**Kick-off: 20 kg six-axis robot arm**

Customers who load machine tools and stack finished parts over two shifts are asking for a floor-mounted six-axis industrial robot arm. They want 20 kg payload and 1,700 mm reach, measured from the swivel axis to the wrist centre. We plan 400 a year. The control cabinet is a separate project.

**Performance**
- Carry 20 kg in any pose, with its centre up to 80 mm ahead of the tool face and 50 mm off the tool axis.
- Speed: at least 130°/s at swivel and shoulder, 150°/s at the elbow, 250°/s at each wrist axis.
- Range: swivel ±150°, forearm roll ±170°, wrist bend ±110°.
- Repeatability: ±0.1 mm.

**Site**
- Mass: at most 300 kg.
- A forklift moves the arm between cells. Its tines are 150 × 50 mm with adjustable spacing, and the doors are 1,100 mm wide.
- Supply: 400 V three-phase, 4.5 kW.
- Protection: IP54, against dust and coolant splash.

**Safety and service**
- A swivel that runs away at full speed, reach and load must be stopped mechanically. Stop parts may be scrapped afterwards.
- Every joint position must survive a power cut.
- Regreasing must not require unbolting the arm from the floor.

**Interfaces**
- Tool face to ISO 9409-1-50-4-M6.
- Two floor plates are in use: M16 anchors on 388 × 356 mm, and M20 on 336 × 412 mm. The first figure runs front to back.

**Cost**
- Works cost of the arm, without cabinet: at most 9,000 dollars.

Processes and suppliers are open. Please come back with a layout, the torque budget for each axis, and a list of what still has to be tested.

## Design

### What 20 kg at 1,700 mm asks of each axis

The tool face sits 120 mm from the wrist centre, so the load's centre is 200 mm ahead of the bend axis and 50 mm aside, a lever of 206 mm. The bend axis then needs 20 × 9.81 × 0.206 = 40 N m, plus about 2 N m for the wrist itself, half of it from the 1.1 kg J6 reducer about 85 mm out.

With the arm level and stretched, the load hangs 1.70 m from the shoulder: 20 × 9.81 × 1.70 = 334 N m. The links add about 450 N m, an estimate to be confirmed by weighing.

| Axis | Static need, N m | Axis rating / peak, N m | Motor × ratio before losses, N m | Top speed |
|---|---|---|---|---|
| J1 swivel | no gravity load | 1,000 / 1,960 | 14.3 × 121 = 1,730 | 150°/s |
| J2 shoulder | about 780 | 1,000 / 1,960 | 1,730 | 150°/s |
| J3 elbow | about 305 | 410 / 1,030 | 4.8 × 126 = 605 | 170°/s |
| J4 roll | 42 | 76 / 216 | 1.9 × 50 × 54/36 = 143 | 330°/s |
| J5 bend | 42 | 44 / 96 | 1.27 × 80 × 24/20 = 122 | 280°/s |
| J6 flange | 10 | 22 / 66 | 0.48 × 80 × 20/16 = 48 | 360°/s |

J5 is the tightest: it holds the load at 95% of its rating.

### Four choices that set the layout

| Question | Chosen | Alternative | Why it loses |
|---|---|---|---|
| Who carries the arm's weight? | Shoulder drive alone | Balancer | The drive already has about a fifth in hand; a balancer adds mass and cost |
| How do cables pass the swivel? | Motor on the axis, cables rolling round it | Hollow reducer, motor beside it | Needs another gear stage and a second type of large reducer |
| Where do the J5 and J6 motors sit? | In the wrist fork | Behind the elbow, with nested shafts | Saves only 2.3 kg × 9.81 × 0.65 m = 15 N m at the shoulder, and fills the cable way |
| What are the links from the shoulder outward made of? | Aluminium | Ductile iron | The same castings would weigh 2.6 times as much |

The cost aim decides the second row. J1 and J2 share motor, reducer and input gear. The price is a wide base drum, about 460 mm across at its foot.

### Large joints: the reducer is also the bearing

J1 to J3 use bought cycloidal reducers with angular contact bearings inside, so no separate joint bearing is needed. At J1 the stretched arm tilts the seat with about 780 + 86 kg × 9.81 × 0.2 m = 950 N m. The unit is good for 2,700.

The lower arm is a hollow beam with 9 mm walls. Its waist is roughly a 130 × 66 mm box, 150 mm at its widest, so the section modulus is about 6,460,000 / 75 = 86,000 mm³. J2's full peak gives 1,960,000 / 86,000 = 23 MPa, where sand-cast A356-T6 endures about 60. A runaway's stop is worse: its 69 kN × 0.265 m = 18,300 N m about the swivel axis also bends the arm sideways. The waist's share of that is still to be worked out before release.

### A wrist that leaves room for cables

J4's motor sits beside the roll axis. A spur pair turns a hollow shaft into a hollow strain wave unit, and a fixed tube with an 18 mm bore carries the cables through.

J5's motor drives a flat strain wave unit in one cheek of the fork by belt. J6's belt, on the other side, turns a shaft inside the trunnion. A mitre pair then drives the last reducer. Bending the wrist therefore also turns J6's drive, which the controller must correct.

Belts and gears stand ahead of the reducers, so their errors are divided. The J4 spur pair has 0.12 mm of play at a 27 mm radius. Divided by 50 and taken to a 200 mm lever, that is 0.02 mm at the load.

### Stopping a runaway swivel

A pin under the swivel's front lug meets a block at the rear of the base, with a polyurethane buffer on each side. Contact comes at about 168.5°, just past the ±167° range.

A runaway at full speed and reach is estimated at 69 kN. The pin's 26 mm shank sees 69,000 × 17 / 1,726 = 680 MPa. The block's 22 × 40 mm blade sees 69,000 × 33 / 3,227 = 705 MPa. Both are quenched and tempered 42CrMo4. The pin's bar yields near 750 MPa, only a tenth above an estimate, so it isn't shown to hold: the force must be worked out more closely, or the shank made thicker. The block's thicker bar yields near 650 MPa, so its blade and 10 mm foot bend, and the block is scrapped afterwards. The base is ductile iron because the same blow reaches the corners of its connector box, where grey iron could crack.

### Cables from floor to fork

Two circular cable chains roll in the drum. Their bend radius of 72 mm and width of 34 mm make a loop 178 mm high, which helps set the drum's height of 250 mm. A welded trough guides them in lanes 38.5 mm wide.

The arm's harness enters the shoulder hub through a gland, runs inside the lower arm and leaves at the elbow hub. A coil of slack in the forearm gives the wrist cables about 570 mm of free length, from the fixed tube to their grip in the forearm, to take the roll. Cable rated ±360° a metre needs 170/360 = 0.47 m for the range; the rest is kept for an overrun.

### Materials and processes at 400 a year

| Pieces | Material | Process | What it asks of the shape |
|---|---|---|---|
| Base, swivel | Ductile iron | Sand casting, milling | 1.2° draft, 3 mm stock, cores held through the bores |
| Lower arm, elbow housing, forearm, wrist housing | A356, temper T6 | Sand casting, milling | As above; heavy lugs need their own risers or chills |
| Wrist covers | A356 | Sand casting | Bosses round the screw counterbores |
| Stop block, stop pin | 42CrMo4 | Milling, turning | Bought already hardened and tempered |
| Shafts, trunnion, roll hub, tool flange | C45 | Turning; seal tracks hardened and ground | Lead-in cones for seal lips |
| J4 gears | 16MnCr5 | Hobbing, case hardening | Ground bores |
| J4 motor plate, pulleys | 6061-T6 | Turning, milling | Seats bored in one plate |
| Covers, clamp rings, trough, motor plates | S235 | Laser, some rolled or bent | Flat blanks |
| Fork pockets | S235 | Sawn box section, welded to a foot | Two M12 screws each |
| Gaskets | NBR | Laser | 1 mm sheet |
| Stop sleeve, cable tube | Acetal | Turning | Press and snap fits |

Sand casting needs only patterns and core boxes, which suits this volume. Metal dies for links this large would be spread over few parts.

Motors, reducers, bearings, belts, mitre gears, seals, buffers, cable chains and connectors are bought. Every motor has a brake and a multi-turn absolute encoder, backed by a battery on the base's connector plate.

### Building and greasing it

1. Fit trough, chains and harness to the base. Lower the swivel with its J1 reducer, and screw the carrier from below.
2. Fit the J1 motor and the J2 drive, then hang the lower arm.
3. Build the elbow with J3 and J4 on the bench, and bolt it on.
4. Build the wrist into the fork, tension the belts through the slotted motor plates, and mount the forearm.
5. Pull the harness through plugs first, close the covers, grease, and zero each axis on its slots.

Fresh grease enters the large reducers on the motor side and pushes the old out through the middle of the carrier. At J1 a hose leads it to a plug in the side of the connector box, so the arm stays bolted down. The chains are changed through a hatch in the swivel deck.

### Check against the brief

| Target | Verdict |
|---|---|
| 1,700 mm reach | Met as a nominal size: 200 + 710 + √(770² + 175²) = 1,699.6 mm |
| 20 kg, 80 mm ahead and 50 mm aside | Met for static torque on every axis, J5 at 42 of 44 N m; full cycles and the moments on the wrist's bearings to be tested |
| Speeds | To be tested; the axes are set 12% or more above target, but the motors of J1 to J5 then turn faster than rated, J1 and J2 at 3,025 rpm against about 2,000, so their torque and heat at those speeds must first be worked out from the makers' curves |
| Ranges | Met at swivel and wrist bend: ±167°, ±130°; forearm roll is set to the ±170° asked, but keeps it only if its safety-rated limit, still to be worked out, stops it within 205 − 170 = 35° from full speed, to be tested |
| ±0.1 mm | To be tested |
| Two-shift use | Life not worked out yet; reducers, belts and cables need it from a typical load cycle |
| 300 kg | Estimated at 250 kg with fork pockets; to be weighed |
| Forklift and door | Met in size: pockets 190 × 70 mm inside, 910 mm over their feet; lifting balance to be tested |
| 400 V, 4.5 kW | Steady lifting on J2 and J3 together takes about 2.9 kW before losses; full cycles to be tested |
| IP54 | To be tested |
| Swivel runaway | To be tested; the block will bend, and sums must first show whether the pin, the block's two M12 screws, the J1 bearing and the lower arm hold |
| Position after a power cut | Met by battery-backed encoders |
| Greasing while bolted down | Met |
| Tool face and floor plates | Met; both anchor patterns are drilled |
| 9,000 dollars | Not costed, so prices for the bought drives and castings must come in before release; shared J1 and J2 drives, sand castings and flat laser parts serve it |

Known weak spots:
- The J2 buffers absorb roughly 40 to 80 J, while at full speed the arm and load alone carry about 338 J. They cushion an overrun only; controller limits and brake must prevent the rest. A control fault can defeat those limits, so before release J2 also needs a safety-rated position limit, independent of the motion control, that leaves the buffers no more than they can take; this may cost some range. At J3 the load alone carries ½ × 20 × (0.995 × 2.97)² = 87 J, and the buffers are little larger: unless they are shown to take the whole blow, J3 needs such a limit too.
- J4 to J6 have no hard stops. A control fault on J4 can overtwist the cables. Torn cores could put 400 V on the forearm and break its earth, so before release J4 needs the same kind of limit, set to stop it within the 0.57 × 360 = 205° that the cables allow. J4's range therefore ends at ±170°: ±190° would leave 15° for the stop, which full speed crosses in 15/330 = 0.045 s, where ±170° leaves 35° and 0.106 s. A longer stop would cut into the ±170° asked.
- Both of these needs are still missed: the model has no safety-rated limit on J2 or J4, nor one on J3 should its buffers fall short. To be worked out are how each angle is sensed and wired apart from the motion control, how far each joint runs on from full speed with full load in its worst pose, and from that the angles at which power is cut and the brakes close.
- Several heavy places in the castings feed through thinner walls. The first castings should be X-rayed there.

design.py (build123d, millimetres) builds the pieces and their assembly, and ends with product, the parts list, where each made piece names the folder of its shop programs. Its other words: bodies: what moves as one, the first standing still; joins: how the copies of a body hold; joints: a tree, each at 0 in the pose drawn; flexible: thin and springy; couples: gears, screws, belts and cables; cables: drawn only; order: each copy with the way it comes from, and how far; show: about six seconds of the product at work; stands: false if it is held, hung or bolted down; mounted: what a wall, door or bench holds; in_place: wound, tied or threaded where it sits; yearly: how many are made in a year; spec: the ratings, loads, sizes and flows of such a product; drives: what moves each axis; tools: tool points with their payload; unit: two parts of one bought reducer or screw. Part 1 of 5:

FILE: design.py
"""Six-axis industrial robot arm, 20 kg payload, 1,700 mm reach."""

import functools
import math
from collections import namedtuple

from build123d import *


# ---------------------------------------------------------------- axes and pose
# Link frames have X forward along the link and Y toward the motor side.
SHOULDER_X, SHOULDER_Z = 200, 430
ARM_LENGTH = 710
ELBOW_OFFSET = 175  # J3 to the roll axis
ROLL_FLANGE = 267  # J3 to the forearm's flange
WRIST_X = 503  # forearm's flange to the wrist centre
TOOL_X = 120  # wrist centre to the tool face
LEAN, PITCH, BEND = 24.5, 13.6, 79  # lower arm from upright, forearm below level, wrist from straight

ROBOT = Rot(0, 0, 180)
ARM = ROBOT * Pos(SHOULDER_X, 0, SHOULDER_Z) * Rot(0, LEAN - 90, 0)
FORE = ARM * Pos(ARM_LENGTH, 0, 0) * Rot(0, 90 - LEAN + PITCH, 0) * Pos(ROLL_FLANGE, 0, ELBOW_OFFSET)
WRIST = FORE * Pos(WRIST_X, 0, 0) * Rot(0, BEND, 0)

# ---------------------------------------------------------------- shop standards
STOCK = 3  # machining stock on castings
PRINT = 30  # length of core prints
DRAFT = 1.2
PLAY = 0.04  # off the diameter of pilots and slip fits
TIGHT = 0.02  # interference of dowels, and of the bearing ring that turns under its load
FLOAT = 0.02  # play of the other ring, which slides into place
PITCHES = {3: 0.5, 4: 0.7, 5: 0.8, 6: 1, 8: 1.25, 10: 1.5, 12: 1.75}
TAP_DRILLS = {3: 2.5, 4: 3.3, 5: 4.2, 6: 5, 8: 6.8, 10: 8.5, 12: 10.2}
CLEARANCES = {3: 3.4, 4: 4.5, 5: 5.5, 6: 6.6, 8: 9, 10: 11, 12: 13.5}
HEADS = {3: 5.5, 4: 7, 5: 8.5, 6: 10, 8: 13, 10: 16, 12: 18}  # ISO 4762
SINKS = {4: 8, 5: 10, 6: 11, 8: 15, 10: 18, 12: 20}
KEYS = {8: (3, 1.8, 1.4), 12: (4, 2.5, 1.8), 14: (5, 3, 2.3), 22: (6, 3.5, 2.8), 32: (4, 2.5, 1.8), 35: (10, 5, 3.3)}  # shaft: width, depth in shaft, depth in hub
KEY_LENGTH = 10
GASKET_T, GASKET_GAP = 1, 0.8  # as cut, as squeezed
FACE_GROOVES = {2: (3, 1.5), 3: (4, 2.3)}  # cord of an O-ring: width and depth of its groove in a face
MARK_D, MARK_DEPTH = 4, 1.5  # zero marks: an axis is at zero when a key lies in the two slots across its joint

UP, DOWN = (Align.CENTER, Align.CENTER, Align.MIN), (Align.CENTER, Align.CENTER, Align.MAX)
Skim = namedtuple("Skim", "plane d")  # a round machined face
Bore = namedtuple("Bore", "plane d depth lead")
Holes = namedtuple("Holes", "plane points d depth kind sink sink_depth", defaults=(0, 0))  # kind: plain, reamed, tapped, tapped through
Ring = namedtuple("Ring", "plane inner outer depth")  # sunk between two diameters
FaceSeal = namedtuple("FaceSeal", "plane bore cord")  # an O-ring in a face
Mark = namedtuple("Mark", "plane depth run")  # a slot from the plane's origin along its x


def across_x(x, way=1, y=0, z=0):
    return Plane((x, y, z), x_dir=(0, 1, 0), z_dir=(way, 0, 0))


def across_y(y, way=1, x=0, z=0):
    return Plane((x, y, z), x_dir=(1, 0, 0), z_dir=(0, way, 0))


def across_z(z, way=1, x=0, y=0):
    return Plane((x, y, z), x_dir=(1, 0, 0), z_dir=(0, 0, way))


def polar(r, angle):
    return r * math.cos(math.radians(angle)), r * math.sin(math.radians(angle))


def circle_of(d, count, start=0):
    return [polar(d / 2, start + 360 * k / count) for k in range(count)]


def corners(x, y):
    return [(x, y), (-x, y), (-x, -y), (x, -y)]


def clear(plane, points, screw, depth, sink_depth=0):
    return Holes(plane, points, CLEARANCES[screw], depth, "plain", SINKS[screw] if sink_depth else 0, sink_depth)


def seal_groove(seal):
    width, depth = FACE_GROOVES[seal.cord]
    return Ring(seal.plane, seal.bore + seal.cord - width, seal.bore + seal.cord + width, depth)


def radial(plane, r, angle):
    """The plane, moved out to a radius, with its x pointing outward."""
    origin = plane.from_local_coords((*polar(r, angle), 0))
    return Plane(origin, x_dir=origin - plane.origin, z_dir=plane.z_dir)


def rim_mark(plane, r, angle, length):
    """A zero mark down the outside of a round rim."""
    return Mark(radial(plane, r + MARK_D / 2 - MARK_DEPTH, angle), length, MARK_D)


GREASE_THREAD, GREASE_PLUG_L = 8, 8


def grease_port(plane, r, angle, wall):
    """A thread for a plug, radially through a round wall."""
    mouth = radial(plane, r, angle)
    return Holes(Plane(mouth.origin, z_dir=mouth.x_dir), [(0, 0)], GREASE_THREAD, wall, "tapped through")


# ---------------------------------------------------------------- bought drives: insides
# The motors of J3, J5 and J6 are ordered with shortened shafts
Servo = namedtuple("Servo", "frame flange length notch pilot pilot_h pcd screw shaft shaft_l shoulder end_screw rotor stack cap cap_h")
MAIN_MOTOR = Servo(180, 18, 175, 29, 114.3, 4, 200, 12, 35, 65, 8, 8, 90, 70, 72, 42)
ELBOW_MOTOR = Servo(130, 12, 130, 21, 110, 5, 145, 8, 22, 45, 8, 6, 64, 48, 72, 42)
ROLL_MOTOR = Servo(60, 6, 114, 10, 50, 3, 70, 5, 14, 30, 4, 4, 30, 60, 56, 26)
BEND_MOTOR = Servo(60, 6, 92, 10, 50, 3, 70, 4, 14, 24.7, 4, 4, 30, 42, 56, 20)
FLANGE_MOTOR = Servo(40, 4, 100, 8, 30, 2.5, 46, 4, 8, 19.7, 4, 3, 18, 54, 37, 18)
Plug = namedtuple("Plug", "d thread")
POWER_PLUG, ENCODER_PLUG = Plug(30, 23), Plug(26, 17)  # neither goes into the other's socket
PLUG_LENGTH, SOCKET_H = 46, 12
ENCODER_SOCKET = 72  # from the motor's axis
SEAM = 0.8
LOW_PLUG = 8  # height of the flat plugs on the J4 motor, and of the outlets of the leads on the wrist motors
SEAL_CORD, SEAL_GROOVE_W, SEAL_GROOVE_DEPTH = 2, 2.8, 1.6  # O-rings, squeezed a fifth


def sealed_seat(plane, pilot, wall):
    """The step for the O-ring round a pilot, and the pilot's bore under it."""
    return Bore(plane, pilot + 2 * SEAL_GROOVE_W, SEAL_GROOVE_DEPTH, 0), Bore(plane.offset(-SEAL_GROOVE_DEPTH), pilot, wall - SEAL_GROOVE_DEPTH, 0.5)


# Rubber-lined P-clips for the harness: bore, and distance from the screw to the bundle
Clip = namedtuple("Clip", "bore offset")
FLOOR_CLIP, ELBOW_CLIP, CLIP_W, CLIP_BAND, CLIP_TAB = Clip(22, 20), Clip(28, 23), 15, 2.5, 2

# Solid polyurethane buffers on a stud, which meet their stops at most OVERRUN past the range
Buffer = namedtuple("Buffer", "d h thread stud")
J1_BUFFER, J2_BUFFER, J3_BUFFER = Buffer(45, 27, 8, 8), Buffer(28, 14, 6, 9), Buffer(30, 16, 8, 12)
OVERRUN = 2.5

# Earth points: an M6 screw, ring terminals and a toothed washer on a bare face
EARTH_BOSS_D, EARTH_FACE_D, TOOTHED_D, TOOTHED_T = 16, 18, 11, 0.7
TERMINAL_D, TERMINAL_HOLE, TERMINAL_T, TERMINAL_NECK, TERMINAL_L, TERMINAL_BARREL, TERMINAL_SLEEVE = 12, 6.4, 1, 13, 26.5, 5.6, 6.7

# Cycloidal reducers, measured from the seat of the case toward the output.
Cycloid = namedtuple("Cycloid", "od flange pilot back front output_z output_d pcd screw output_pcd output_screw crank_r")
MAIN_REDUCER = Cycloid(208, 24, 176, 14, 50, 56, 156, 192, 8, 124, 10, 43)
ELBOW_REDUCER = Cycloid(159, 20, 136, 12, 40, 46, 118, 148, 6, 92, 8, 32)
CASE_SCREWS, CARRIER_SCREWS, CRANKS = 16, 12, 3
SUN_D, PLANET_T = 22, 10
MAIN_RATIO, ELBOW_RATIO = 121, 126
MAIN_SPAN, ELBOW_SPAN = 132, 82  # motor face to reducer seat
CARRIER_PILOT = 4  # depth of the recess that centres a carrier
CARRIER_PIN_D, CARRIER_PIN_L, CARRIER_CORD = 8, 20, 3  # dowel and O-ring of a carrier
RELIEF_DEPTH, OUTLET_DEPTH = 12, 8.5  # under a carrier: the cast relief that gathers spent grease, and the hole that lets it out
CarrierSeat = namedtuple("CarrierSeat", "bore relief inner_seal seal pin outlet port")


def carrier_seat(plane, unit, r, angle):
    """Where a carrier bears on a hub of radius r, whose grease outlet lies at the angle. Its screws stand dry between two O-rings."""
    inner, outer = (FaceSeal(plane, d, CARRIER_CORD) for d in (2 * unit.crank_r + 4, unit.output_pcd + 2 * unit.output_screw - 2))
    relief, port = unit.crank_r - 4, grease_port(plane.offset(-OUTLET_DEPTH), r, angle, GREASE_PLUG_L + 2)
    outlet = Holes(port.plane, port.points, TAP_DRILLS[GREASE_THREAD], r - relief + 3, "plain")
    pin = Holes(plane, [(unit.output_pcd / 2, 0)], CARRIER_PIN_D - TIGHT, CARRIER_PIN_L / 2, "reamed")
    return CarrierSeat(Bore(plane.offset(CARRIER_PILOT), unit.output_d, CARRIER_PILOT, 0.5), 2 * relief, inner, outer, pin, outlet, port)


# Strain wave units, measured from the output face toward the input.
Wave = namedtuple("Wave", "output_d output_t proud front_d flange_at flange od rear_d length spline pcd count screw output_pcd output_count output_screw")
ROLL_REDUCER = Wave(97, 16, 4, 113, 18, 11, 138, 113, 58, 81, 126, 12, 5, 72, 12, 5)
BEND_REDUCER = Wave(68, 13, 5, 86, 16, 7, 104, 80, 28, 63, 94, 12, 4, 42, 8, 6)
FLANGE_REDUCER = Wave(54, 12, 2, 72, 26, 8, 93, 60, 51, 51, 82, 8, 4, 44, 8, 4)
ROLL_RATIO, WRIST_RATIO = 50, 80
ROLL_INPUT_D, ROLL_INPUT_AT, ROLL_INPUT_PCD, ROLL_BORE = 54, 68.5, 45, 36
WRIST_SHAFT = 12

Bearing = namedtuple("Bearing", "bore od width")
ROLL_BEARING, TRUNNION_BEARING, MITRE_BEARING = Bearing(30, 42, 7), Bearing(45, 58, 7), Bearing(15, 28, 7)
# A lip seal stands wherever a shaft leaves a grease room, on a hardened and ground track with a lead-in cone
ROLL_SEAL, ROLL_TAIL_SEAL, TRUNNION_SEAL, MITRE_SEAL = Bearing(36, 52, 7), Bearing(28, 40, 7), Bearing(45, 60, 7), Bearing(18, 26, 7)

# ---------------------------------------------------------------- base
FOOT, FOOT_T, FOOT_R = 490, 22, 45
DRUM_R, DRUM_TOP_R, DRUM_H, DRUM_WALL, FLOOR_T = 230, 225.5, 250, 9, 22
BOX_X, BOX_HALF, BOX_H = -280, 115, 190
MOUTH_W, MOUTH_H, MOUTH_FRAME = 184, 128, 16
DECK_MOTOR_Z = 300
J1_SEAT_Z = DECK_MOTOR_Z - MAIN_SPAN
J1_OUTPUT_Z = J1_SEAT_Z - MAIN_REDUCER.output_z
PEDESTAL_R, PEDESTAL_FOOT_R, PEDESTAL_MOUTH_R, PEDESTAL_ROOM_R, PEDESTAL_T = 92, 110, 84, 78, 24
PEDESTAL_FACE = Skim(across_z(J1_OUTPUT_Z + CARRIER_PILOT), 2 * PEDESTAL_R + 4)
PEDESTAL_SEAT = carrier_seat(across_z(J1_OUTPUT_Z), MAIN_REDUCER, PEDESTAL_R + 3.5, 180)
# A hose takes the spent grease of J1 from the pedestal to a plug in the far side of the connector box
HOSE_D, HOSE_BORE, HOSE_BEND, HOSE_Z = 8, 6, 42, 35
FITTING_D, FITTING_THREAD_L, FITTING_PROUD, FITTING_L, FITTING_GRIP, ELBOW_H = 14, 7, 2, 21, 17, 14
DRAIN_X, DRAIN_Y, DRAIN_BOSS_W, BOX_ROOM_HALF = -248, -BOX_HALF - 7, 20, BOX_HALF - DRUM_WALL - 2
J1_OUTLET = Holes(across_y(DRAIN_Y, -1, DRAIN_X, HOSE_Z), [(0, 0)], GREASE_THREAD, -DRAIN_Y - BOX_ROOM_HALF, "tapped through")
CARRIER_POINTS = circle_of(MAIN_REDUCER.output_pcd, CARRIER_SCREWS, 15)
PEDESTAL_HOLES = clear(across_z(J1_OUTPUT_Z - PEDESTAL_T - 2, -1), CARRIER_POINTS, 10, PEDESTAL_T + 2, 4)
ANCHOR_HOLES = Holes(across_z(0, -1), corners(194, 178), 18, FOOT_T, "plain")  # for M16 anchors
SPARE_ANCHOR_HOLES = Holes(across_z(0, -1), corners(168, 206), 22, FOOT_T, "plain")
POCKET_SCREW_X, POCKET_SCREW_Y = 125, 228
POCKET_THREADS = Holes(across_z(0, -1), corners(POCKET_SCREW_X, POCKET_SCREW_Y), 12, FOOT_T, "tapped through")
SEAL_SEAT = Bore(across_z(DRUM_H), 440, 4, 0)  # shoulder of the V-ring
J1_RANGE, J1_MARK_ANGLE = 167, 270
DRUM_MARK = rim_mark(across_z(DRUM_H - SEAL_SEAT.depth), DRUM_TOP_R, J1_MARK_ANGLE, 14)
BASE_EARTH_ANGLE = 145
BASE_EARTH_FACE = Skim(radial(across_z(100), PEDESTAL_FOOT_R, BASE_EARTH_ANGLE), EARTH_FACE_D)  # on a rib of the pedestal
BASE_EARTH = Holes(BASE_EARTH_FACE.plane, [(0, 0)], 6, 12, "tapped")
# The harness rolls in two circular cable chains: radius, and the angles of the fixed end, the half turn and the moving end
Loop = namedtuple("Loop", "r start turn end")
LOOPS = NEAR, FAR = Loop(146, 105, -67, 28), Loop(186, 236, 331, 236)
CHAIN_W, CHAIN_BORE, CHAIN_BEND, CHAIN_LINK = 34, 28, 72, 28
# A welded trough guides both runs of each chain between walls. Where the half turn never comes, a shelf bears the upper run
TROUGH_T, TROUGH_IN, TROUGH_OUT, LANE_W = 1.5, 120, 212, FAR.r - NEAR.r
TROUGH_Z = FLOOR_T + TROUGH_T
CHAIN_TOP = TROUGH_Z + CHAIN_W + 2 * CHAIN_BEND
Wall = namedtuple("Wall", "r window")  # the window, between two angles, lets the cables through to the fixed ends
WALLS = INNER_WALL, MIDDLE_WALL, OUTER_WALL = Wall(NEAR.r - LANE_W / 2, (125, 170)), Wall(NEAR.r + LANE_W / 2, (108, 170)), Wall(FAR.r + LANE_W / 2, (115, 232))
WALL_H, WINDOW_H, HOSE_GAP_H, HOSE_GAP_END = CHAIN_TOP - TROUGH_Z - 2, 136, 32, 184
Shelf = namedtuple("Shelf", "loop tip heel")  # the run climbs onto its tip over a ramp
SHELVES = INNER_SHELF, OUTER_SHELF = Shelf(NEAR, 22, 168), Shelf(FAR, 242, 88)
SHELF_Z = CHAIN_TOP - CHAIN_W - 0.5
RAMP_L, RAMP_W, RAMP_ANGLE, RAMP_BEND, RAMP_ROOT, ACCESS_D = 20, 28, 20, 3, 4, 12
TONGUE_L, TONGUE_T, TONGUE_POINTS = 64, 3.5, [(-11, 54), (-11, 34)]  # the fixed end, outward and back from the first link; its first screw also holds a clip


def loop_sense(loop):
    return math.copysign(1, loop.turn - loop.start)


def fixed_end(loop):
    """On the trough's floor, with x outward."""
    return radial(across_z(TROUGH_Z), loop.r, loop.start)


def behind(loop, points):
    """Points of the fixed end, in its plane."""
    return [(x, -loop_sense(loop) * y, *more) for x, y, *more in points]


CHAIN_POINTS = [[tuple(fixed_end(loop).from_local_coords(p))[:2] for p in behind(loop, TONGUE_POINTS)] for loop in LOOPS]
TROUGH_POINTS = [polar(FAR.r, angle) for angle in (78, 165)]
TROUGH_THREADS = Holes(across_z(FLOOR_T), [*CHAIN_POINTS[0], *CHAIN_POINTS[1], *TROUGH_POINTS], 6, 14, "tapped")
CLOSING_D, CLOSING_T = 196, 2
CLOSING_BORE = Bore(across_z(0, -1), CLOSING_D + 2, 7, 0)
CLOSING_THREADS = Holes(across_z(CLOSING_BORE.depth, -1), circle_of(CLOSING_D - 14, 4, 45), 4, 10, "tapped")
# Rear stop of J1: a blade between two buffers, on a foot that is let into the base
STOP_R, STOP_X, STOP_Z = 265, BOX_X + 20, BOX_H + 2
STOP_W, STOP_L, STOP_H, STOP_FOOT, STOP_BLADE, STOP_ROOT, STOP_SINK, STOP_SHOULDER = 120, 40, 58, 10, 22, 2, 8, 14
STOP_POINTS = [(0, -48), (0, 48)]
STOP_THREADS = Holes(across_z(STOP_Z, 1, STOP_X), STOP_POINTS, 12, 24, "tapped")
STOP_HOLES = clear(across_z(STOP_FOOT), STOP_POINTS, 12, STOP_FOOT)
J1_BUFFER_THREAD = Holes(across_y(STOP_BLADE / 2, 1, 0, STOP_H - J1_BUFFER.d / 2 - 0.5), [(0, 0)], J1_BUFFER.thread, STOP_BLADE, "tapped through")
PANEL = Plane((BOX_X, 0, 103), x_dir=(0, -1, 0), z_dir=(-1, 0, 0))
PANEL_W, PANEL_H, PANEL_T, PANEL_R = 222, 166, 4, 8
PANEL_POINTS = [(x, y) for x in (-102, 0, 102) for y in (-74, 0, 74) if x or y]
PANEL_THREADS = Holes(PANEL, PANEL_POINTS, 5, 10, "tapped")
# Heavy rectangular connectors, sizes 16B and 10B, so that neither takes the other's cable: place, pitch of the screws, columns and rows of pins
Connector = namedtuple("Connector", "at pitch columns rows")
CONNECTORS = POWER_CONNECTOR, SIGNAL_CONNECTOR = Connector((-70, 0), 103, 4, 10), Connector((2, 10), 83, 6, 7)
CONNECTOR_W, CONNECTOR_CUT_W, CONNECTOR_END, LEVER_W = 43, 35, 17.5, 57


def connector_points(connector):
    return corners(16, connector.pitch / 2)


BATTERY_AT, BATTERY_EAR, BATTERY_LEAD_HOLE = (66, 29), 31, 8
BATTERY_POINTS = [(0, -BATTERY_EAR), (0, BATTERY_EAR)]
BOARD_AT, BOARD_W, BOARD_H, BOARD_T, STANDOFF = (60, -34), 56, 40, 1.6, 12
BOARD_POINTS = corners(BOARD_W / 2 - 4, BOARD_H / 2 - 4)
EARTH_AT = (-6, -52)
PANEL_TAPS = Holes(across_z(PANEL_T), [(c.at[0] + x, c.at[1] + y) for c in CONNECTORS for x, y in connector_points(c)] + [(BATTERY_AT[0] + x, BATTERY_AT[1] + y) for x, y in BATTERY_POINTS], 4, PANEL_T, "tapped through")
PANEL_EARTH = Holes(across_z(PANEL_T), [EARTH_AT], 6, PANEL_T, "tapped through")
PANEL_STANDOFFS = Holes(across_z(PANEL_T), [(BOARD_AT[0] + x, BOARD_AT[1] + y) for x, y in BOARD_POINTS], 4.2, PANEL_T, "plain")
POCKET_W, POCKET_H, POCKET_L, POCKET_WALL, POCKET_R, POCKET_Y = 200, 80, 280, 5, 12, 347
POCKET_FOOT_T, POCKET_FOOT_EDGE, POCKET_FOOT_Y = 10, 8, 210

# ---------------------------------------------------------------- swivel
DECK_R, DECK_Z, DECK_T, DECK_FLAT_R, DECK_RISE = 230, 253, 11, 150, 16
HUB_R, HUB_ROOM_R, SEAT_RING, MOTOR_WALL = 108, 94, 24, 18
PAD = 182
BARREL_R, BARREL_ROOM_R, BARREL_REAR_X = 115, 98, 93
J2_MOTOR_Y, RIM_Y = 50, -132
FLAT_L, SCALLOP_L = 22, 12  # four flats square the barrel to the motor's flange, and run out in scallops
J2_SEAT_Y = J2_MOTOR_Y - MAIN_SPAN
LUG_R, LUG_TOP = 32, 287
PIN_D, PIN_TIGHT, PIN_COLLAR_D, PIN_COLLAR_T, PIN_SHANK = 30, 0.04, 34, 2, 26  # the stop pin
SLEEVE_D, SLEEVE_L, SLEEVE_TIGHT = 30, 32, 0.1
CABLE_HOLES, CABLE_HOLE_D = [polar(152, 52), polar(176, 211)], 50  # a motor plug passes beside the other cables
DECK_RIBS, RIB_T = (80, 140, 190, 292), 10
STAND_WEBS, WEB_T, RIB_Z = (8, -20, -42), 14, CHAIN_TOP + 6  # tie the J2 barrel to the hub
# Two posts take the chains along. As the swivel comes down, their funnelled sockets find the coned pins of the drivers, which wait on the shelves
POST_Z, POST_L, POST_D, DRIVER_PIN_D = 235, 47, 30, 16
POST_FACES = [Skim(radial(across_z(POST_Z, -1), loop.r, -loop.end), POST_D + 2) for loop in LOOPS]
POST_SOCKETS = [Bore(face.plane, DRIVER_PIN_D + 0.5, 12, 4) for face in POST_FACES]
POST_HOLES = [clear(radial(across_z(POST_Z + POST_L), loop.r, loop.end), [(0, 0)], 6, POST_L) for loop in LOOPS]
BONDED_SEAL = Bearing(6.7, 11, 1)  # under the heads of their screws
# A hatch in the far side of the deck comes over every part of the trough as J1 turns; the chains are changed through it
HATCH, HATCH_SPAN, HATCH_R, HATCH_RIM = across_z(283, 1, -12, -152), 40, 38, 16
HATCH_THREADS = Holes(HATCH, [(x + math.copysign(HATCH_SPAN / 2, x) * (abs(x) > 1), y) for x, y in circle_of(2 * HATCH_R + HATCH_RIM, 6, 30)], 5, 11, "tapped")
J2_FORWARD, J2_BACK = 155, 90  # from upright
J2_LUG_HALF, J2_LUG_R, J2_LUG_Y, J2_BUFFER_R, J2_BUFFER_Y = 20, 144, -137, 129, -152
STOP_RIB_Y = J2_BUFFER_Y - J2_BUFFER.d / 2 + 1  # the far side of the rib that the J2 buffers meet
CASE_POINTS = circle_of(MAIN_REDUCER.pcd, CASE_SCREWS, 11.25)
MAIN_MOTOR_POINTS = circle_of(MAIN_MOTOR.pcd, 4, 45)
J1_SEAT = Skim(across_z(J1_SEAT_Z, -1), 2 * HUB_R + 6)
J1_CASE_BORE = Bore(J1_SEAT.plane, MAIN_REDUCER.pilot, MAIN_REDUCER.back + 1, 1)
J1_CASE_THREADS = Holes(J1_SEAT.plane, CASE_POINTS, 8, 18, "tapped")
J1_MOTOR_STEP, J1_MOTOR_BORE = sealed_seat(across_z(DECK_MOTOR_Z), MAIN_MOTOR.pilot, MOTOR_WALL + 2)
J1_MOTOR_THREADS = Holes(J1_MOTOR_STEP.plane, MAIN_MOTOR_POINTS, 12, 20, "tapped")
CABLE_BORES = Holes(across_z(DECK_Z + DECK_T + DECK_RISE + 1), CABLE_HOLES, CABLE_HOLE_D, 28, "plain")
SEAL_TRACK, SEAL_TRACK_W = Bore(across_z(DECK_Z, -1), 2 * DECK_R - 4, 2, 0), 26  # the V-ring's lip runs here
LUG_FACE = Skim(across_z(DECK_Z + 1, -1, STOP_R), PIN_COLLAR_D + 2)
LUG_BORE = Bore(LUG_FACE.plane, PIN_D, LUG_TOP - DECK_Z - 1, 0.5)
DECK_MARK = rim_mark(across_z(DECK_Z + DECK_T + 1), DECK_R, J1_MARK_ANGLE, DECK_T + 2)
BARREL_MARK = Mark(Plane((SHOULDER_X, RIM_Y + 48, SHOULDER_Z + BARREL_R), x_dir=(0, -1, 0), z_dir=(0, 0, 1)), MARK_DEPTH, 52)
J2_RIM = Skim(across_y(RIM_Y, -1, SHOULDER_X, SHOULDER_Z), 2 * BARREL_R + 2)
J2_COUNTERBORE = Bore(J2_RIM.plane, MAIN_REDUCER.od + 3, J2_SEAT_Y - RIM_Y, 1)
J2_CASE_BORE = Bore(J2_RIM.plane.offset(-J2_COUNTERBORE.depth), MAIN_REDUCER.pilot, MAIN_REDUCER.back + 1, 1)
J2_CASE_THREADS = Holes(J2_CASE_BORE.plane, CASE_POINTS, 8, 18, "tapped")
J2_MOTOR_FACE = Skim(across_y(J2_MOTOR_Y, 1, SHOULDER_X, SHOULDER_Z), 2 * BARREL_R + 4)
J2_MOTOR_STEP, J2_MOTOR_BORE = sealed_seat(J2_MOTOR_FACE.plane, MAIN_MOTOR.pilot, MOTOR_WALL + 2)
J2_MOTOR_THREADS = Holes(J2_MOTOR_FACE.plane, MAIN_MOTOR_POINTS, 12, 20, "tapped")
# Fresh grease goes in on the motor's side of each cycloidal reducer, and pushes the old out through the carrier's seat.
J1_INLET = grease_port(across_z(DECK_MOTOR_Z - 12), PAD / 2 + 2, 180, PAD / 2 + 2 - MAIN_MOTOR.pilot / 2)
J2_INLET = grease_port(across_y(-35, -1, SHOULDER_X, SHOULDER_Z), BARREL_R, 90, BARREL_R - BARREL_ROOM_R)

# ---------------------------------------------------------------- lower arm
HUB_FACE_Y, ARM_WALL = -134, 9
OUTPUT_Y = HUB_FACE_Y - CARRIER_PILOT
# x, inner face, outer face, half width inside, half width outside
BEAM = [(0, -166, -225, 106, 80), (100, -168, -229, 98, 73), (220, -183, -247, 82, 58), (360, -190, -256, 75, 53), (480, -182, -247, 75, 53), (590, -160, -223, 82, 59), (645, -150, -212, 87, 63), (ARM_LENGTH, -144, -206, 89, 65)]
BEAM_CROWN = 0.05  # of the half width
BEAM_BEVEL, BEAM_SIDE, BEAM_EDGE, BEAM_BACK_EDGE = 5, 26, 6, 16
ArmHub = namedtuple("ArmHub", "x r straight_to back_r back_y mouth wall reducer")
HUBS = SHOULDER_HUB, ELBOW_HUB = ArmHub(0, 113, -186, 92, -232, 77, 20, MAIN_REDUCER), ArmHub(ARM_LENGTH, 96, -166, 78, -213, 59, 16, ELBOW_REDUCER)
CLAMP_T = 4  # steel rings spread the load of the carrier screws' heads
HUB_RIM_T, HUB_COVER_T, GLAND_HOLE = 16, 2, 63.3
J3_DOWN, J3_UP = 83, 170  # from square to the lower arm
J3_LUG_IN, J3_LUG_OUT, J3_LUG_SIDES, J3_LUG_Y, J3_BUFFER_R, J3_BUFFER_Y = 100, 140, (-9, 39), -94, 119, -109


def hub_face(hub):
    return Skim(across_y(HUB_FACE_Y, 1, hub.x), 2 * hub.r + 3)


def hub_seat(hub):
    return carrier_seat(across_y(OUTPUT_Y, 1, hub.x), hub.reducer, hub.r, -60)


def hub_holes(hub):
    points = circle_of(hub.reducer.output_pcd, CARRIER_SCREWS, 15)
    return clear(across_y(OUTPUT_Y - hub.wall, -1, hub.x), points, hub.reducer.output_screw, hub.wall)


def clamp_width(hub):
    return 2 * hub.reducer.output_screw + 4


def clamp_seat(hub):
    return Ring(hub_holes(hub).plane.offset(STOCK), hub.reducer.output_pcd - clamp_width(hub) - 3, hub.reducer.output_pcd + clamp_width(hub) + 3, STOCK)


def hub_back(hub):
    return Skim(across_y(hub.back_y, -1, hub.x), 2 * hub.back_r + 6)


def hub_threads(hub):
    return Holes(hub_back(hub).plane, circle_of(2 * hub.mouth + 16, 6, 30), 5, 11, "tapped")


J2_BUFFER_THREADS = [Holes(Plane(Rot(0, -s * J2_LUG_HALF, 0) * across_z(0, s, J2_BUFFER_R, J2_BUFFER_Y).location), [(0, 0)], J2_BUFFER.thread, J2_BUFFER.stud + 3, "tapped") for s in (1, -1)]
J3_BUFFER_THREADS = [Holes(across_z(z, way, ARM_LENGTH - J3_BUFFER_R, J3_BUFFER_Y), [(0, 0)], J3_BUFFER.thread, J3_BUFFER.stud + 2, "tapped") for z, way in zip(J3_LUG_SIDES, (-1, 1))]
ARM_EARTH_FACE = Skim(across_y(OUTPUT_Y - SHOULDER_HUB.wall - 11, -1), EARTH_FACE_D)  # on a boss in the shoulder hub
ARM_EARTH = Holes(ARM_EARTH_FACE.plane, [(0, 0)], 6, 12, "tapped")
LUG_MARK = Mark(across_y(J2_LUG_Y, 1, BARREL_R + MARK_D), MARK_DEPTH, J2_LUG_R - BARREL_R)
HUB_MARK = rim_mark(hub_face(ELBOW_HUB).plane, ELBOW_HUB.r, -90, 12)

# ---------------------------------------------------------------- elbow housing and J4
ROLL_SHELL = [(-27, 76), (-62, 84), (-105, 87), (-152, 84), (-187, 74), (-212, 63)]  # x, radius
ROLL_FRONT, ROLL_REAR, ROLL_WALL = ROLL_SHELL[0][0], ROLL_SHELL[-1][0], 8
ROLL_PADS, ROLL_PAD_L, ROLL_PAD_W, ROLL_PAD_Z = (-41, -168), 18, 68, 90
J3_X, J3_Z, J3_R, J3_RIM_Y, J3_MOTOR_Y = -ROLL_FLANGE, -ELBOW_OFFSET, 97, 12, -10
J3_SEAT_Y = J3_MOTOR_Y - ELBOW_SPAN
J3_ROOM_R, J3_NARROW_R = 85, 60
NECK_ANGLE, NECK_Y, NECK_BLEND, PAD_BLEND = 45, 6, 8, 3
NECK = [(30, -74, 72, -124), (80, -71, 58, -124), (118, -70, 38, -122), (155, -70, 33, -98), (190, -71, 29, -68), (222, -70, 20, -40)]  # from J3, front side, rear side, far face
NECK_LEAN = 0.085  # how the front side falls back toward the far face
J3_FACE = Skim(across_y(J3_RIM_Y, 1, J3_X, J3_Z), 2 * J3_R + 2)
J3_RECESS = Bore(J3_FACE.plane, 176, J3_RIM_Y - J3_MOTOR_Y, 1)
J3_MOTOR_STEP, J3_MOTOR_BORE = sealed_seat(J3_FACE.plane.offset(-J3_RECESS.depth), ELBOW_MOTOR.pilot, MOTOR_WALL)
J3_MOTOR_THREADS = Holes(J3_MOTOR_STEP.plane, circle_of(ELBOW_MOTOR.pcd, 4, 45), 8, 16, "tapped")
J3_RIM = Skim(across_y(RIM_Y, -1, J3_X, J3_Z), 2 * J3_R + 2)
J3_COLLAR = Bore(J3_RIM.plane, 184, 7, 0)  # soft jaws hold the casting here
J3_COUNTERBORE = Bore(J3_RIM.plane, ELBOW_REDUCER.od + 3, J3_SEAT_Y - RIM_Y, 1)
J3_CASE_BORE = Bore(J3_RIM.plane.offset(-J3_COUNTERBORE.depth), ELBOW_REDUCER.pilot, ELBOW_REDUCER.back + 1, 1)
J3_CASE_THREADS = Holes(J3_CASE_BORE.plane, circle_of(ELBOW_REDUCER.pcd, CASE_SCREWS, 11.25), 6, 13, "tapped")
J3_INLET = grease_port(across_y(-52, -1, J3_X, J3_Z), J3_R - 1, 250, J3_R - 1 - J3_ROOM_R)
J3_MARK = rim_mark(J3_RIM.plane.offset(-J3_COLLAR.depth), J3_R - 2.5, 180, 12)
J4_OUTPUT_X = -24
J4_SEAT_X = J4_OUTPUT_X - ROLL_REDUCER.flange_at - ROLL_REDUCER.flange
J4_FACE = Skim(across_x(ROLL_FRONT), 2 * ROLL_SHELL[0][1] + 4)
J4_COUNTERBORE = Bore(J4_FACE.plane, ROLL_REDUCER.od + 2, ROLL_FRONT - J4_SEAT_X, 0.5)
J4_CASE_BORE = Bore(across_x(J4_SEAT_X), ROLL_REDUCER.rear_d, 20, 1)
J4_CASE_THREADS = Holes(J4_CASE_BORE.plane, circle_of(ROLL_REDUCER.pcd, ROLL_REDUCER.count, 15), 5, 11, "tapped")
J4_MARK = Mark(radial(J4_FACE.plane, J4_COUNTERBORE.d / 2 - MARK_D, 180), MARK_DEPTH, 14)
ROLL_PAD_THREADS = Holes(across_z(ROLL_PAD_Z), [(x, y) for x in ROLL_PADS for y in (-26, 26)], 6, 9, "tapped")
CLIP_ANGLE, CLIP_SLOPE = 228, 0.11  # round the roll axis from the motor side, and the slope of the barrel there
CLIP_OUT, CLIP_ALONG = Vector(0, *polar(1, CLIP_ANGLE)), Vector(1, 0, 0)
CLIP_FACE = Plane(CLIP_ALONG * ROLL_SHELL[1][0] + CLIP_OUT * ROLL_SHELL[1][1], x_dir=CLIP_ALONG - CLIP_OUT * CLIP_SLOPE, z_dir=CLIP_OUT + CLIP_ALONG * CLIP_SLOPE)
ELBOW_CLIP_THREAD = Holes(CLIP_FACE, [(0, 0)], 6, 12, "tapped")
# Motor plate, in its own frame: z rearward from the housing's rear face, x toward the motor side
PLATE_OFFSET, PLATE_D, PLATE_T, PLATE_SPIGOT, PLATE_SPIGOT_L = 21, 124, 16, 100, 7
PLATE_FRAME = across_x(ROLL_REAR, -1, -PLATE_OFFSET)
GEAR_MODULE, WHEEL_TEETH, PINION_TEETH, GEAR_BACKLASH = 1, 54, 36, 0.06
GEAR_CENTRES = GEAR_MODULE * (WHEEL_TEETH + PINION_TEETH) / 2
J4_MOTOR_ANGLE = 170
J4_MOTOR_AT = (PLATE_OFFSET + polar(GEAR_CENTRES, J4_MOTOR_ANGLE)[0], polar(GEAR_CENTRES, J4_MOTOR_ANGLE)[1])
PLATE_POINTS = circle_of(113, 6)
PLATE_DOWEL, DOWEL_D, DOWEL_L = [polar(56.5, -30)], 4, 12
REAR_FACE_R = PLATE_D / 2 + 2
# The J4 gears run in a small case of their own, between a shaft seal in a bulkhead and another in the motor plate
GEAR_CASE_L, BULKHEAD_T = 26, 12
REAR_STEP, REAR_BORE = sealed_seat(PLATE_FRAME, PLATE_SPIGOT, GEAR_CASE_L)
SEAL_BORE = Bore(across_x(ROLL_REAR + GEAR_CASE_L, -1), ROLL_SEAL.od, ROLL_SEAL.width + 1, 1)
BULKHEAD_BORE = Bore(SEAL_BORE.plane, ROLL_SEAL.od - 2 * STOCK, BULKHEAD_T, 0)
J4_INLET = grease_port(PLATE_FRAME.offset(-13), PLATE_D / 2, 210, (PLATE_D - PLATE_SPIGOT) / 2)
J4_OUTLET = Holes(across_z(PLATE_T, 1, 14, 38), [(0, 0)], GREASE_THREAD, PLATE_T + PLATE_SPIGOT_L, "tapped through")
REAR_THREADS = Holes(PLATE_FRAME, PLATE_POINTS, 4, 10.5, "tapped")
REAR_DOWEL = Holes(PLATE_FRAME, PLATE_DOWEL, DOWEL_D - TIGHT, DOWEL_L / 2, "reamed")
PLATE_HOLES = clear(across_z(PLATE_T), PLATE_POINTS, 4, PLATE_T, 4.5)
PLATE_DOWEL_HOLE = Holes(across_z(PLATE_T), PLATE_DOWEL, DOWEL_D + 0.03, PLATE_T, "reamed")
PLATE_MOTOR_BORE = Bore(across_z(PLATE_T, 1, *J4_MOTOR_AT), ROLL_MOTOR.pilot, ROLL_MOTOR.pilot_h + 0.5, 0.5)
J4_MOTOR_SEAL = FaceSeal(PLATE_MOTOR_BORE.plane, ROLL_MOTOR.pilot + 3, SEAL_CORD)
PLATE_PINION_BORE = Bore(PLATE_MOTOR_BORE.plane, 40, PLATE_T + PLATE_SPIGOT_L, 0)
PLATE_MOTOR_THREADS = Holes(PLATE_MOTOR_BORE.plane, circle_of(ROLL_MOTOR.pcd, 4, 45), 5, 10, "tapped")
PLATE_BEARING_BORE = Bore(across_z(-PLATE_SPIGOT_L, -1, PLATE_OFFSET), ROLL_BEARING.od + FLOAT, ROLL_BEARING.width + 0.3, 0.5)
PLATE_SEAL_BORE = Bore(PLATE_BEARING_BORE.plane.offset(-PLATE_BEARING_BORE.depth), ROLL_TAIL_SEAL.od, ROLL_TAIL_SEAL.width + 0.7, 0.5)
TUBE_D, TUBE_BORE, TUBE_L, TUBE_TIGHT, BARB, BARB_L, BARB_PLAY = 22, 18, 214, 0.08, 0.4, 3, 0.2  # the last lead plug passes it beside three cables
PLATE_TUBE_BORE = Bore(PLATE_BEARING_BORE.plane, TUBE_D - 1, PLATE_T + PLATE_SPIGOT_L, 0)
TUBE_SEAT_L = PLATE_TUBE_BORE.depth - PLATE_BEARING_BORE.depth - PLATE_SEAL_BORE.depth
WHEEL_BORE, WHEEL_FACE, WHEEL_HUB, WHEEL_HUB_D, PINION_FACE, PINION_L = 32, 12, 2, 35, 14, 34
WHEEL_X = ROLL_REAR + PLATE_SPIGOT_L  # where the wheel's hub meets the bearing
SHAFT_X = J4_OUTPUT_X - ROLL_INPUT_AT
SHAFT_SHOULDER = SHAFT_X - WHEEL_X - WHEEL_FACE - WHEEL_HUB
SHAFT_JOURNAL = SHAFT_X - WHEEL_X
SHAFT_TAIL = SHAFT_JOURNAL + ROLL_BEARING.width
SHAFT_END = SHAFT_TAIL + ROLL_TAIL_SEAL.width
SHAFT_D, SHAFT_BORE, SHAFT_FLANGE, SHAFT_SPIGOT = 37, TUBE_D + 2, 6, 3
TRACK_L, TRACK_LEAD, TAIL_LEAD = 18, 3, 2  # hardened and ground for the seals' lips
SHAFT_HOLES = clear(across_z(SHAFT_FLANGE), circle_of(ROLL_INPUT_PCD, 6), 4, SHAFT_FLANGE)
SHAFT_KEY_AT = SHAFT_SHOULDER + WHEEL_FACE / 2 + 1

# ---------------------------------------------------------------- forearm
TUBE_R, FORE_WALL, FLANGE_R, FLANGE_T, FLANGE_BORE = 44.5, 6, 63, 13, 60
ROLL_HUB_R, ROLL_HUB_T, ROLL_HUB_LIP, ROLL_HUB_SPIGOT = 68, -J4_OUTPUT_X - FLANGE_T, 2.5, 3
FLANGE_POINTS = circle_of(110, 16)
ROLL_HUB_HOLES = clear(across_z(ROLL_HUB_T), circle_of(ROLL_REDUCER.output_pcd, ROLL_REDUCER.output_count, 15), 5, ROLL_HUB_T, 5.5)
ROLL_HUB_THREADS = Holes(across_z(ROLL_HUB_T), FLANGE_POINTS, 6, ROLL_HUB_T + ROLL_HUB_LIP, "tapped through")
FLANGE_PIN_AT = [polar(55, 90 + 180 / len(FLANGE_POINTS))]
ROLL_HUB_PIN = Holes(across_z(ROLL_HUB_T), FLANGE_PIN_AT, DOWEL_D - TIGHT, DOWEL_L / 2, "reamed")
ROLL_HUB_MARK = rim_mark(across_z(-ROLL_HUB_LIP, -1), ROLL_HUB_R, 180, 8)
FORK_R, FORK_X, CHEEK_IN, CHEEK_OUT, FLOOR_Y = 63, 358, 44.5, 66, 54
POCKET_RIM = 10.5
# x, half width, half height, corner radius
FLARE = [(226, TUBE_R, TUBE_R, 44), (250, 48, 46, 43), (275, 58, 50, 40), (295, 67, 55, 32), (312, CHEEK_OUT + STOCK, 59.5, 20), (335, CHEEK_OUT + STOCK, 62.5, 8), (FORK_X, CHEEK_OUT + STOCK, FORK_R, 3)]
FLARE_ROOM = [(226, 38.5, 38.5, 38), (252, 42, 40, 37), (277, 50, 44, 34), (297, 52, 48.5, 26), (316, 46, 53, 18), (337, CHEEK_IN, 56, 10), (FORK_X, CHEEK_IN, 57, 8)]
THROAT = [(390, 64), (402, 41), (416, 24)]  # the fork's throat, x and z
THROAT_ROOM = [(385, 57), (397, 38), (411, 21.5)]
FORE_PADS, FORE_PAD_L, FORE_PAD_W, FORE_PAD_Z, FORE_PAD_BLEND = (68, 136), 15, 54, 47.5, 2
NUB_L, NUB_H, NUB_Y = 10, 14, 50
FLANGE_FACE = Skim(across_x(-FLANGE_T, -1), 2 * FLANGE_R + 4)
FLANGE_PILOT = Bore(FLANGE_FACE.plane, FLANGE_BORE, ROLL_HUB_SPIGOT + 2, 0.5)
FLANGE_HOLES = clear(FLANGE_FACE.plane, FLANGE_POINTS, 6, FLANGE_T)
FLANGE_PIN_HOLE = Holes(FLANGE_FACE.plane, [(x, -y) for x, y in FLANGE_PIN_AT], DOWEL_D + 0.03, DOWEL_L / 2 + 0.5, "reamed")
FORE_MARK = Mark(across_y(CHEEK_OUT, 1, WRIST_X + FORK_R + NUB_L), CHEEK_OUT - NUB_Y + 1, MARK_D)
FORE_PAD_THREADS = Holes(across_z(FORE_PAD_Z), [(x, y) for x in FORE_PADS for y in (-21, 21)], 5, 7, "tapped")
COVER_X, COVER_SPAN = (FORK_X + WRIST_X) / 2, WRIST_X - FORK_X
COVER_Y, COVER_H, COVER_LIP, COVER_TOP_R, COVER_WALL, COVER_GRIP = CHEEK_OUT + GASKET_GAP, 23, 4, 41, 4, 5
COVER_SCREW_R = 57.5
COVER_BOSS_D = 14  # inside the cover, round each counterbore
COVER_POINTS = [(s * (COVER_SPAN / 2 + polar(COVER_SCREW_R, a)[0]), polar(COVER_SCREW_R, a)[1]) for s in (-1, 1) for a in (-45, 45)] + [(0, COVER_SCREW_R), (0, -COVER_SCREW_R), (-38, -COVER_SCREW_R), (38, COVER_SCREW_R)]
COVER_HOLES = clear(across_z(COVER_H), COVER_POINTS, 4, COVER_H, COVER_H - COVER_GRIP)

# Belt drives, HTD 5M
BELT_PITCH, BELT_W, BELT_LAND, BELT_BACK = 5, 9, 0.57, 1.17
TOOTH_H, TOOTH_R, TOOTH_ROOT = 2.06, 1.49, 0.43
GROOVE_DEPTH, GROOVE_R, GROOVE_FLARE, GROOVE_TIP = 2.16, 1.6, 6, 0.48
PULLEY_FACE, PULLEY_FLANGE, PULLEY_RIM, CAP_T, WASHER_D = 10.5, 1.5, 2.6, 2, 18
Pulley = namedtuple("Pulley", "teeth bore hub hub_d")
J5_MOTOR_PULLEY, J5_PULLEY = Pulley(20, 14, 9, 24), Pulley(24, WRIST_SHAFT, 0, 0)
J6_MOTOR_PULLEY, J6_PULLEY = Pulley(16, 8, 4, 16), Pulley(20, WRIST_SHAFT, 2, 19)
J5_BELT_TEETH, J6_BELT_TEETH = 72, 89


def pitch_radius(pulley):
    return pulley.teeth * BELT_PITCH / (2 * math.pi)


def pulley_length(pulley):
    return pulley.hub + PULLEY_FLANGE + PULLEY_FACE


def belt_centres(teeth, small, large):
    free = (teeth - (small.teeth + large.teeth) / 2) * BELT_PITCH
    return (free + math.sqrt(free**2 - 8 * (pitch_radius(large) - pitch_radius(small)) ** 2)) / 4


J5_MOTOR_X = WRIST_X - belt_centres(J5_BELT_TEETH, J5_MOTOR_PULLEY, J5_PULLEY)
J6_MOTOR_X = WRIST_X - belt_centres(J6_BELT_TEETH, J6_MOTOR_PULLEY, J6_PULLEY)
MOTOR_PLATE_T, SLOT_TRAVEL = 4, 2
J5_SLOTS, J6_SLOTS = corners(15, 46), [(10, 34.5), (10, -34.5)]
NOTCH_R, NOTCH_HALF = 5.5, 16.3
NOTCH_X = J6_MOTOR_X - NOTCH_HALF  # centre of the corners of the pocket's notch for the J6 motor
WINDOW_HALVES, WINDOW_STOCK = (48, 40), 2  # half heights of the motor windows: the one on the trunnion's side also passes the leads
FLANGE_ROOM, FLANGE_ROOM_DEPTH = (31.5, 31, NOTCH_R), 10.5  # milled for the flange of the J5 motor and its screws
# The wrist motors' leads plug in on the floor of the J6 belt pocket: length, width, height, and distance from the forearm's middle
LeadPlug = namedtuple("LeadPlug", "length width height z")
LEAD_PLUGS = WRIST_POWER, WRIST_SIGNAL = LeadPlug(24, 13, 16, 43), LeadPlug(20, 11, 14, 28)
LEAD_PLUG_X, LEAD_PLUG_EAR, LEAD_PLUG_FOOT = 452, 5, 3
LEAD_PLUG_THREADS = Holes(across_y(FLOOR_Y, 1, LEAD_PLUG_X), [(0, side * plug.z) for plug in LEAD_PLUGS for side in (-1, 1)], 4, FLOOR_Y - CHEEK_IN, "tapped through")
J5_PLATE_THREADS = Holes(across_y(-FLOOR_Y, -1, J5_MOTOR_X), J5_SLOTS, 4, FLOOR_Y - CHEEK_IN, "tapped through")
J6_PLATE_THREADS = Holes(across_y(FLOOR_Y, 1, J6_MOTOR_X), J6_SLOTS, 4, FLOOR_Y - CHEEK_IN, "tapped through")
J5_BORE = Bore(across_y(-FLOOR_Y, -1, WRIST_X), BEND_REDUCER.front_d, FLOOR_Y - CHEEK_IN, 0.5)

J5_CASE_THREADS = Holes(J5_BORE.plane, circle_of(BEND_REDUCER.pcd, BEND_REDUCER.count, 15), 4, FLOOR_Y - CHEEK_IN, "tapped through")
TRUNNION_BORE = Bore(across_y(FLOOR_Y, 1, WRIST_X), TRUNNION_SEAL.od + 1, FLOOR_Y - CHEEK_IN, 0.5)  # the wrist's bearing and seal go in through it
TRUNNION_THREADS = Holes(TRUNNION_BORE.plane, circle_of(70, 4, 45), 4, FLOOR_Y - CHEEK_IN, "tapped through")
COVER_THREADS = [Holes(across_y(s * CHEEK_OUT, s, COVER_X), COVER_POINTS, 4, 8.5, "tapped") for s in (1, -1)]

# ---------------------------------------------------------------- wrist
WRIST_R, WRIST_HALF, NOSE_R, NOSE_FLANGE_X, NOSE_X, NOSE_FLATS = 44, 41.5, 37, 66, 75, 85
NOSE_LUG_Y, NOSE_LUG_Z = 22, 50
WRIST_ROOM_R, J5_OUTPUT_WALL = 24, 8
J5_OUTPUT_Y = FLOOR_Y - BEND_REDUCER.flange_at
J6_OUTPUT_X = NOSE_X + FLANGE_REDUCER.flange + FLANGE_REDUCER.flange_at
WRIST_FACES = [Skim(across_y(s * WRIST_HALF, s), 2 * WRIST_R + 4) for s in (1, -1)]
WRIST_OUTPUT_BORE = Bore(WRIST_FACES[1].plane, BEND_REDUCER.output_d, WRIST_HALF - J5_OUTPUT_Y, 0.5)
WRIST_OUTPUT_HOLES = clear(across_y(-J5_OUTPUT_Y, -1), circle_of(BEND_REDUCER.output_pcd, BEND_REDUCER.output_count, 22.5), 6, J5_OUTPUT_WALL + STOCK)
WRIST_SEAL_BORE = Bore(WRIST_FACES[0].plane, TRUNNION_SEAL.od, TRUNNION_SEAL.width + 0.5, 0.8)
WRIST_BEARING_BORE = Bore(WRIST_SEAL_BORE.plane.offset(-WRIST_SEAL_BORE.depth), TRUNNION_BEARING.od - TIGHT, TRUNNION_BEARING.width + 0.5, 0.4)
WRIST_ROOM = Bore(WRIST_FACES[0].plane, 54, WRIST_HALF + J5_OUTPUT_Y - J5_OUTPUT_WALL, 0)
NOSE_FACE = Skim(across_x(NOSE_X), FLANGE_REDUCER.od + 4)
NOSE_STEP, NOSE_BORE = sealed_seat(NOSE_FACE.plane, FLANGE_REDUCER.rear_d, 19)
NOSE_THREADS = Holes(NOSE_FACE.plane, circle_of(FLANGE_REDUCER.pcd, FLANGE_REDUCER.count, 22.5), 4, NOSE_X - NOSE_FLANGE_X, "tapped through")
J5_OUTPUT_SEAL = FaceSeal(WRIST_OUTPUT_HOLES.plane, J4_MOTOR_SEAL.bore, SEAL_CORD)
WRIST_INLET = grease_port(across_y(0, -1), WRIST_R, 220, WRIST_R - WRIST_ROOM_R)
WRIST_OUTLET = grease_port(across_x(48), NOSE_R, 270, NOSE_R - WRIST_ROOM_R + 1.5)
NOSE_MARK = rim_mark(NOSE_FACE.plane, NOSE_FLATS / 2, 0, NOSE_X - NOSE_FLANGE_X + 1)
# Mitre pair and trunnion, measured from the wrist centre
MITRE_MODULE, MITRE_TEETH, MITRE_FACE, MITRE_FRONT, MITRE_BACK = 2, 20, 8, 15.6, 27
END_GAP = 0.3  # a shaft ends short of its hub, so that the end screw clamps the hub
TRUNNION_TIP, TRUNNION_IN, TRUNNION_OUT, TRUNNION_D, TRUNNION_MOUTH, TRUNNION_WAIST = 24.5, 29, 60, 80, 36, 22
MITRE_SEAL_AT, SEAL_LEAD = 46, 2  # the back of the mitre shaft's seal; the length of the cones that lead into the lips
SHIM = Bearing(WRIST_SHAFT, 18, 1)  # two lie behind the mitre gear, and are chosen to set its backlash
TRUNNION_HOLES = clear(across_z(TRUNNION_OUT), TRUNNION_THREADS.points, 4, TRUNNION_OUT - FLOOR_Y)
COLLAR_D = 19
MITRE_SHAFT_END = TRUNNION_OUT + pulley_length(J6_PULLEY) - END_GAP
MITRE_KEYS_AT = ((MITRE_FRONT + MITRE_BACK) / 2 + 0.2, (TRUNNION_OUT + MITRE_SHAFT_END) / 2)
MITRE_SHAFT_THREADS = [Holes(across_z(MITRE_FRONT + END_GAP, -1), [(0, 0)], 4, 9, "tapped"), Holes(across_z(MITRE_SHAFT_END), [(0, 0)], 4, 9, "tapped")]
MITRE_LAND = TRUNNION_IN + MITRE_BEARING.width, TRUNNION_OUT - MITRE_BEARING.width  # between the bearings: the track of the seal
# Tool flange to ISO 9409-1-50-4-M6
TOOL_D, TOOL_T, TOOL_RECESS, TOOL_RECESS_DEPTH, TOOL_PCD, TOOL_SPIGOT, TOOL_SPIGOT_L = 63, TOOL_X - J6_OUTPUT_X, 31.5, 6, 50, 24, 3
TOOL_THREADS = Holes(across_z(TOOL_T), circle_of(TOOL_PCD, 4, 45), 6, TOOL_T, "tapped through")
TOOL_PIN_HOLE = Holes(across_z(TOOL_T), [(TOOL_PCD / 2, 0)], 6, TOOL_T, "reamed")
J6_MARK_ANGLE = 270
TOOL_MARK = rim_mark(across_z(0, -1), TOOL_D / 2, -J6_MARK_ANGLE, 6)
TOOL_HOLES = clear(across_z(TOOL_T), circle_of(FLANGE_REDUCER.output_pcd, FLANGE_REDUCER.output_count, 22.5), 4, TOOL_T, 5)


# ================================================================ features
def places(holes, height=0):
    """Where the holes open."""
    return [holes.plane.location * Pos(x, y, height) for x, y in holes.points]


def hole_depths(holes):
    """Depth of the full diameter of the thread or seat, and of the drill."""
    if holes.kind == "tapped":
        return holes.depth, holes.depth + 2 * PITCHES[holes.d]
    if holes.kind == "tapped through":
        return holes.depth + 2 * PITCHES[holes.d], holes.depth + 4 * PITCHES[holes.d]
    return holes.depth + 0.5, holes.depth + 0.5 + (holes.kind == "reamed")


def drill(*patterns):
    for holes in patterns:
        full, drilled = hole_depths(holes)
        steps = [(holes.d, full)]
        if drilled > full:
            steps.append((TAP_DRILLS[holes.d] if "tapped" in holes.kind else round(holes.d - 0.2, 1), drilled))
        if holes.sink:
            steps.append((holes.sink, holes.sink_depth))
        for d, depth in steps:
            with Locations(*places(holes, 0.5)):
                Cylinder(d / 2, depth + 0.5, align=DOWN, mode=Mode.SUBTRACT)


def skim(*faces):
    for face in faces:
        with Locations(face.plane):
            Cylinder(face.d / 2, STOCK + 1, align=UP, mode=Mode.SUBTRACT)


def bore(*bores):
    for b in bores:
        with Locations(b.plane):
            Cylinder(b.d / 2, b.depth, align=DOWN, mode=Mode.SUBTRACT)
            if b.lead:
                Cone(b.d / 2, b.d / 2 + b.lead, b.lead, align=DOWN, mode=Mode.SUBTRACT)


def sink(*rings):
    for plane, inner, outer, depth in rings:
        spin([(inner / 2, 0), (outer / 2, 0), (outer / 2, -depth), (inner / 2, -depth)], plane, Mode.SUBTRACT)


def step_down(step, outer):
    """Cuts away what stands round a shoulder."""
    sink(Ring(step.plane, step.d, outer, step.depth))


def mark(*marks):
    for plane, depth, run in marks:
        prism(Pos(run / 2, 0) * stadium(run, MARK_D / 2), plane, -depth, 0.5, Mode.SUBTRACT)


def cut_carrier_seat(seat):
    bore(seat.bore)
    sink(seal_groove(seat.inner_seal), seal_groove(seat.seal))
    drill(seat.pin, seat.outlet, seat.port)


def rod(plane, d, start, end, mode=Mode.ADD):
    with Locations(plane.offset(min(start, end))):
        Cylinder(d / 2, abs(end - start), align=UP, mode=mode)


def block(xs, ys, zs, mode=Mode.ADD):
    with Locations((sum(xs) / 2, sum(ys) / 2, sum(zs) / 2)):
        Box(*(abs(b - a) for a, b in (xs, ys, zs)), mode=mode)


def outline(points):
    """A polygon; a third number rounds that corner."""
    face = Face(Wire.make_polygon([p[:2] for p in points]))
    for x, y, r in (p for p in points if len(p) == 3):
        face = face.fillet_2d(r, [face.vertices().sort_by_distance((x, y, 0))[0]])
    return face if face.normal_at().Z > 0 else -face


def spin(points, plane=Plane.XY, mode=Mode.ADD):
    """Revolves a profile of (radius, height) about the plane's normal."""
    side = Plane(plane.origin, x_dir=plane.x_dir, z_dir=-plane.y_dir)
    revolve(side * outline(points), Axis(plane.origin, plane.z_dir), mode=mode)


def prism(face, plane, start, end, mode=Mode.ADD):
    extrude(plane.offset(start) * face, end - start, dir=plane.z_dir, mode=mode)


def smoothed(rows, count):
    """Rows at even steps, on curves that pass through the given rows and never overshoot them."""
    rates = [[(v - u) / (b[0] - a[0]) for u, v in zip(a, b)] for a, b in zip(rows, rows[1:])]
    slopes = [rates[0], *([2 * p * q / (p + q) if p * q > 0 else 0 for p, q in zip(a, b)] for a, b in zip(rates, rates[1:])), rates[-1]]
    out = []
    for i in range(count):
        x = rows[0][0] + (rows[-1][0] - rows[0][0]) * i / (count - 1)
        k = max(j for j in range(len(rows) - 1) if rows[j][0] <= x)
        h = rows[k + 1][0] - rows[k][0]
        t = (x - rows[k][0]) / h
        out.append([(1 + 2 * t) * (1 - t) ** 2 * a + t * (1 - t) ** 2 * h * p + t * t * (3 - 2 * t) * b + t * t * (t - 1) * h * q for a, b, p, q in zip(rows[k], rows[k + 1], slopes[k], slopes[k + 1])])
    return out
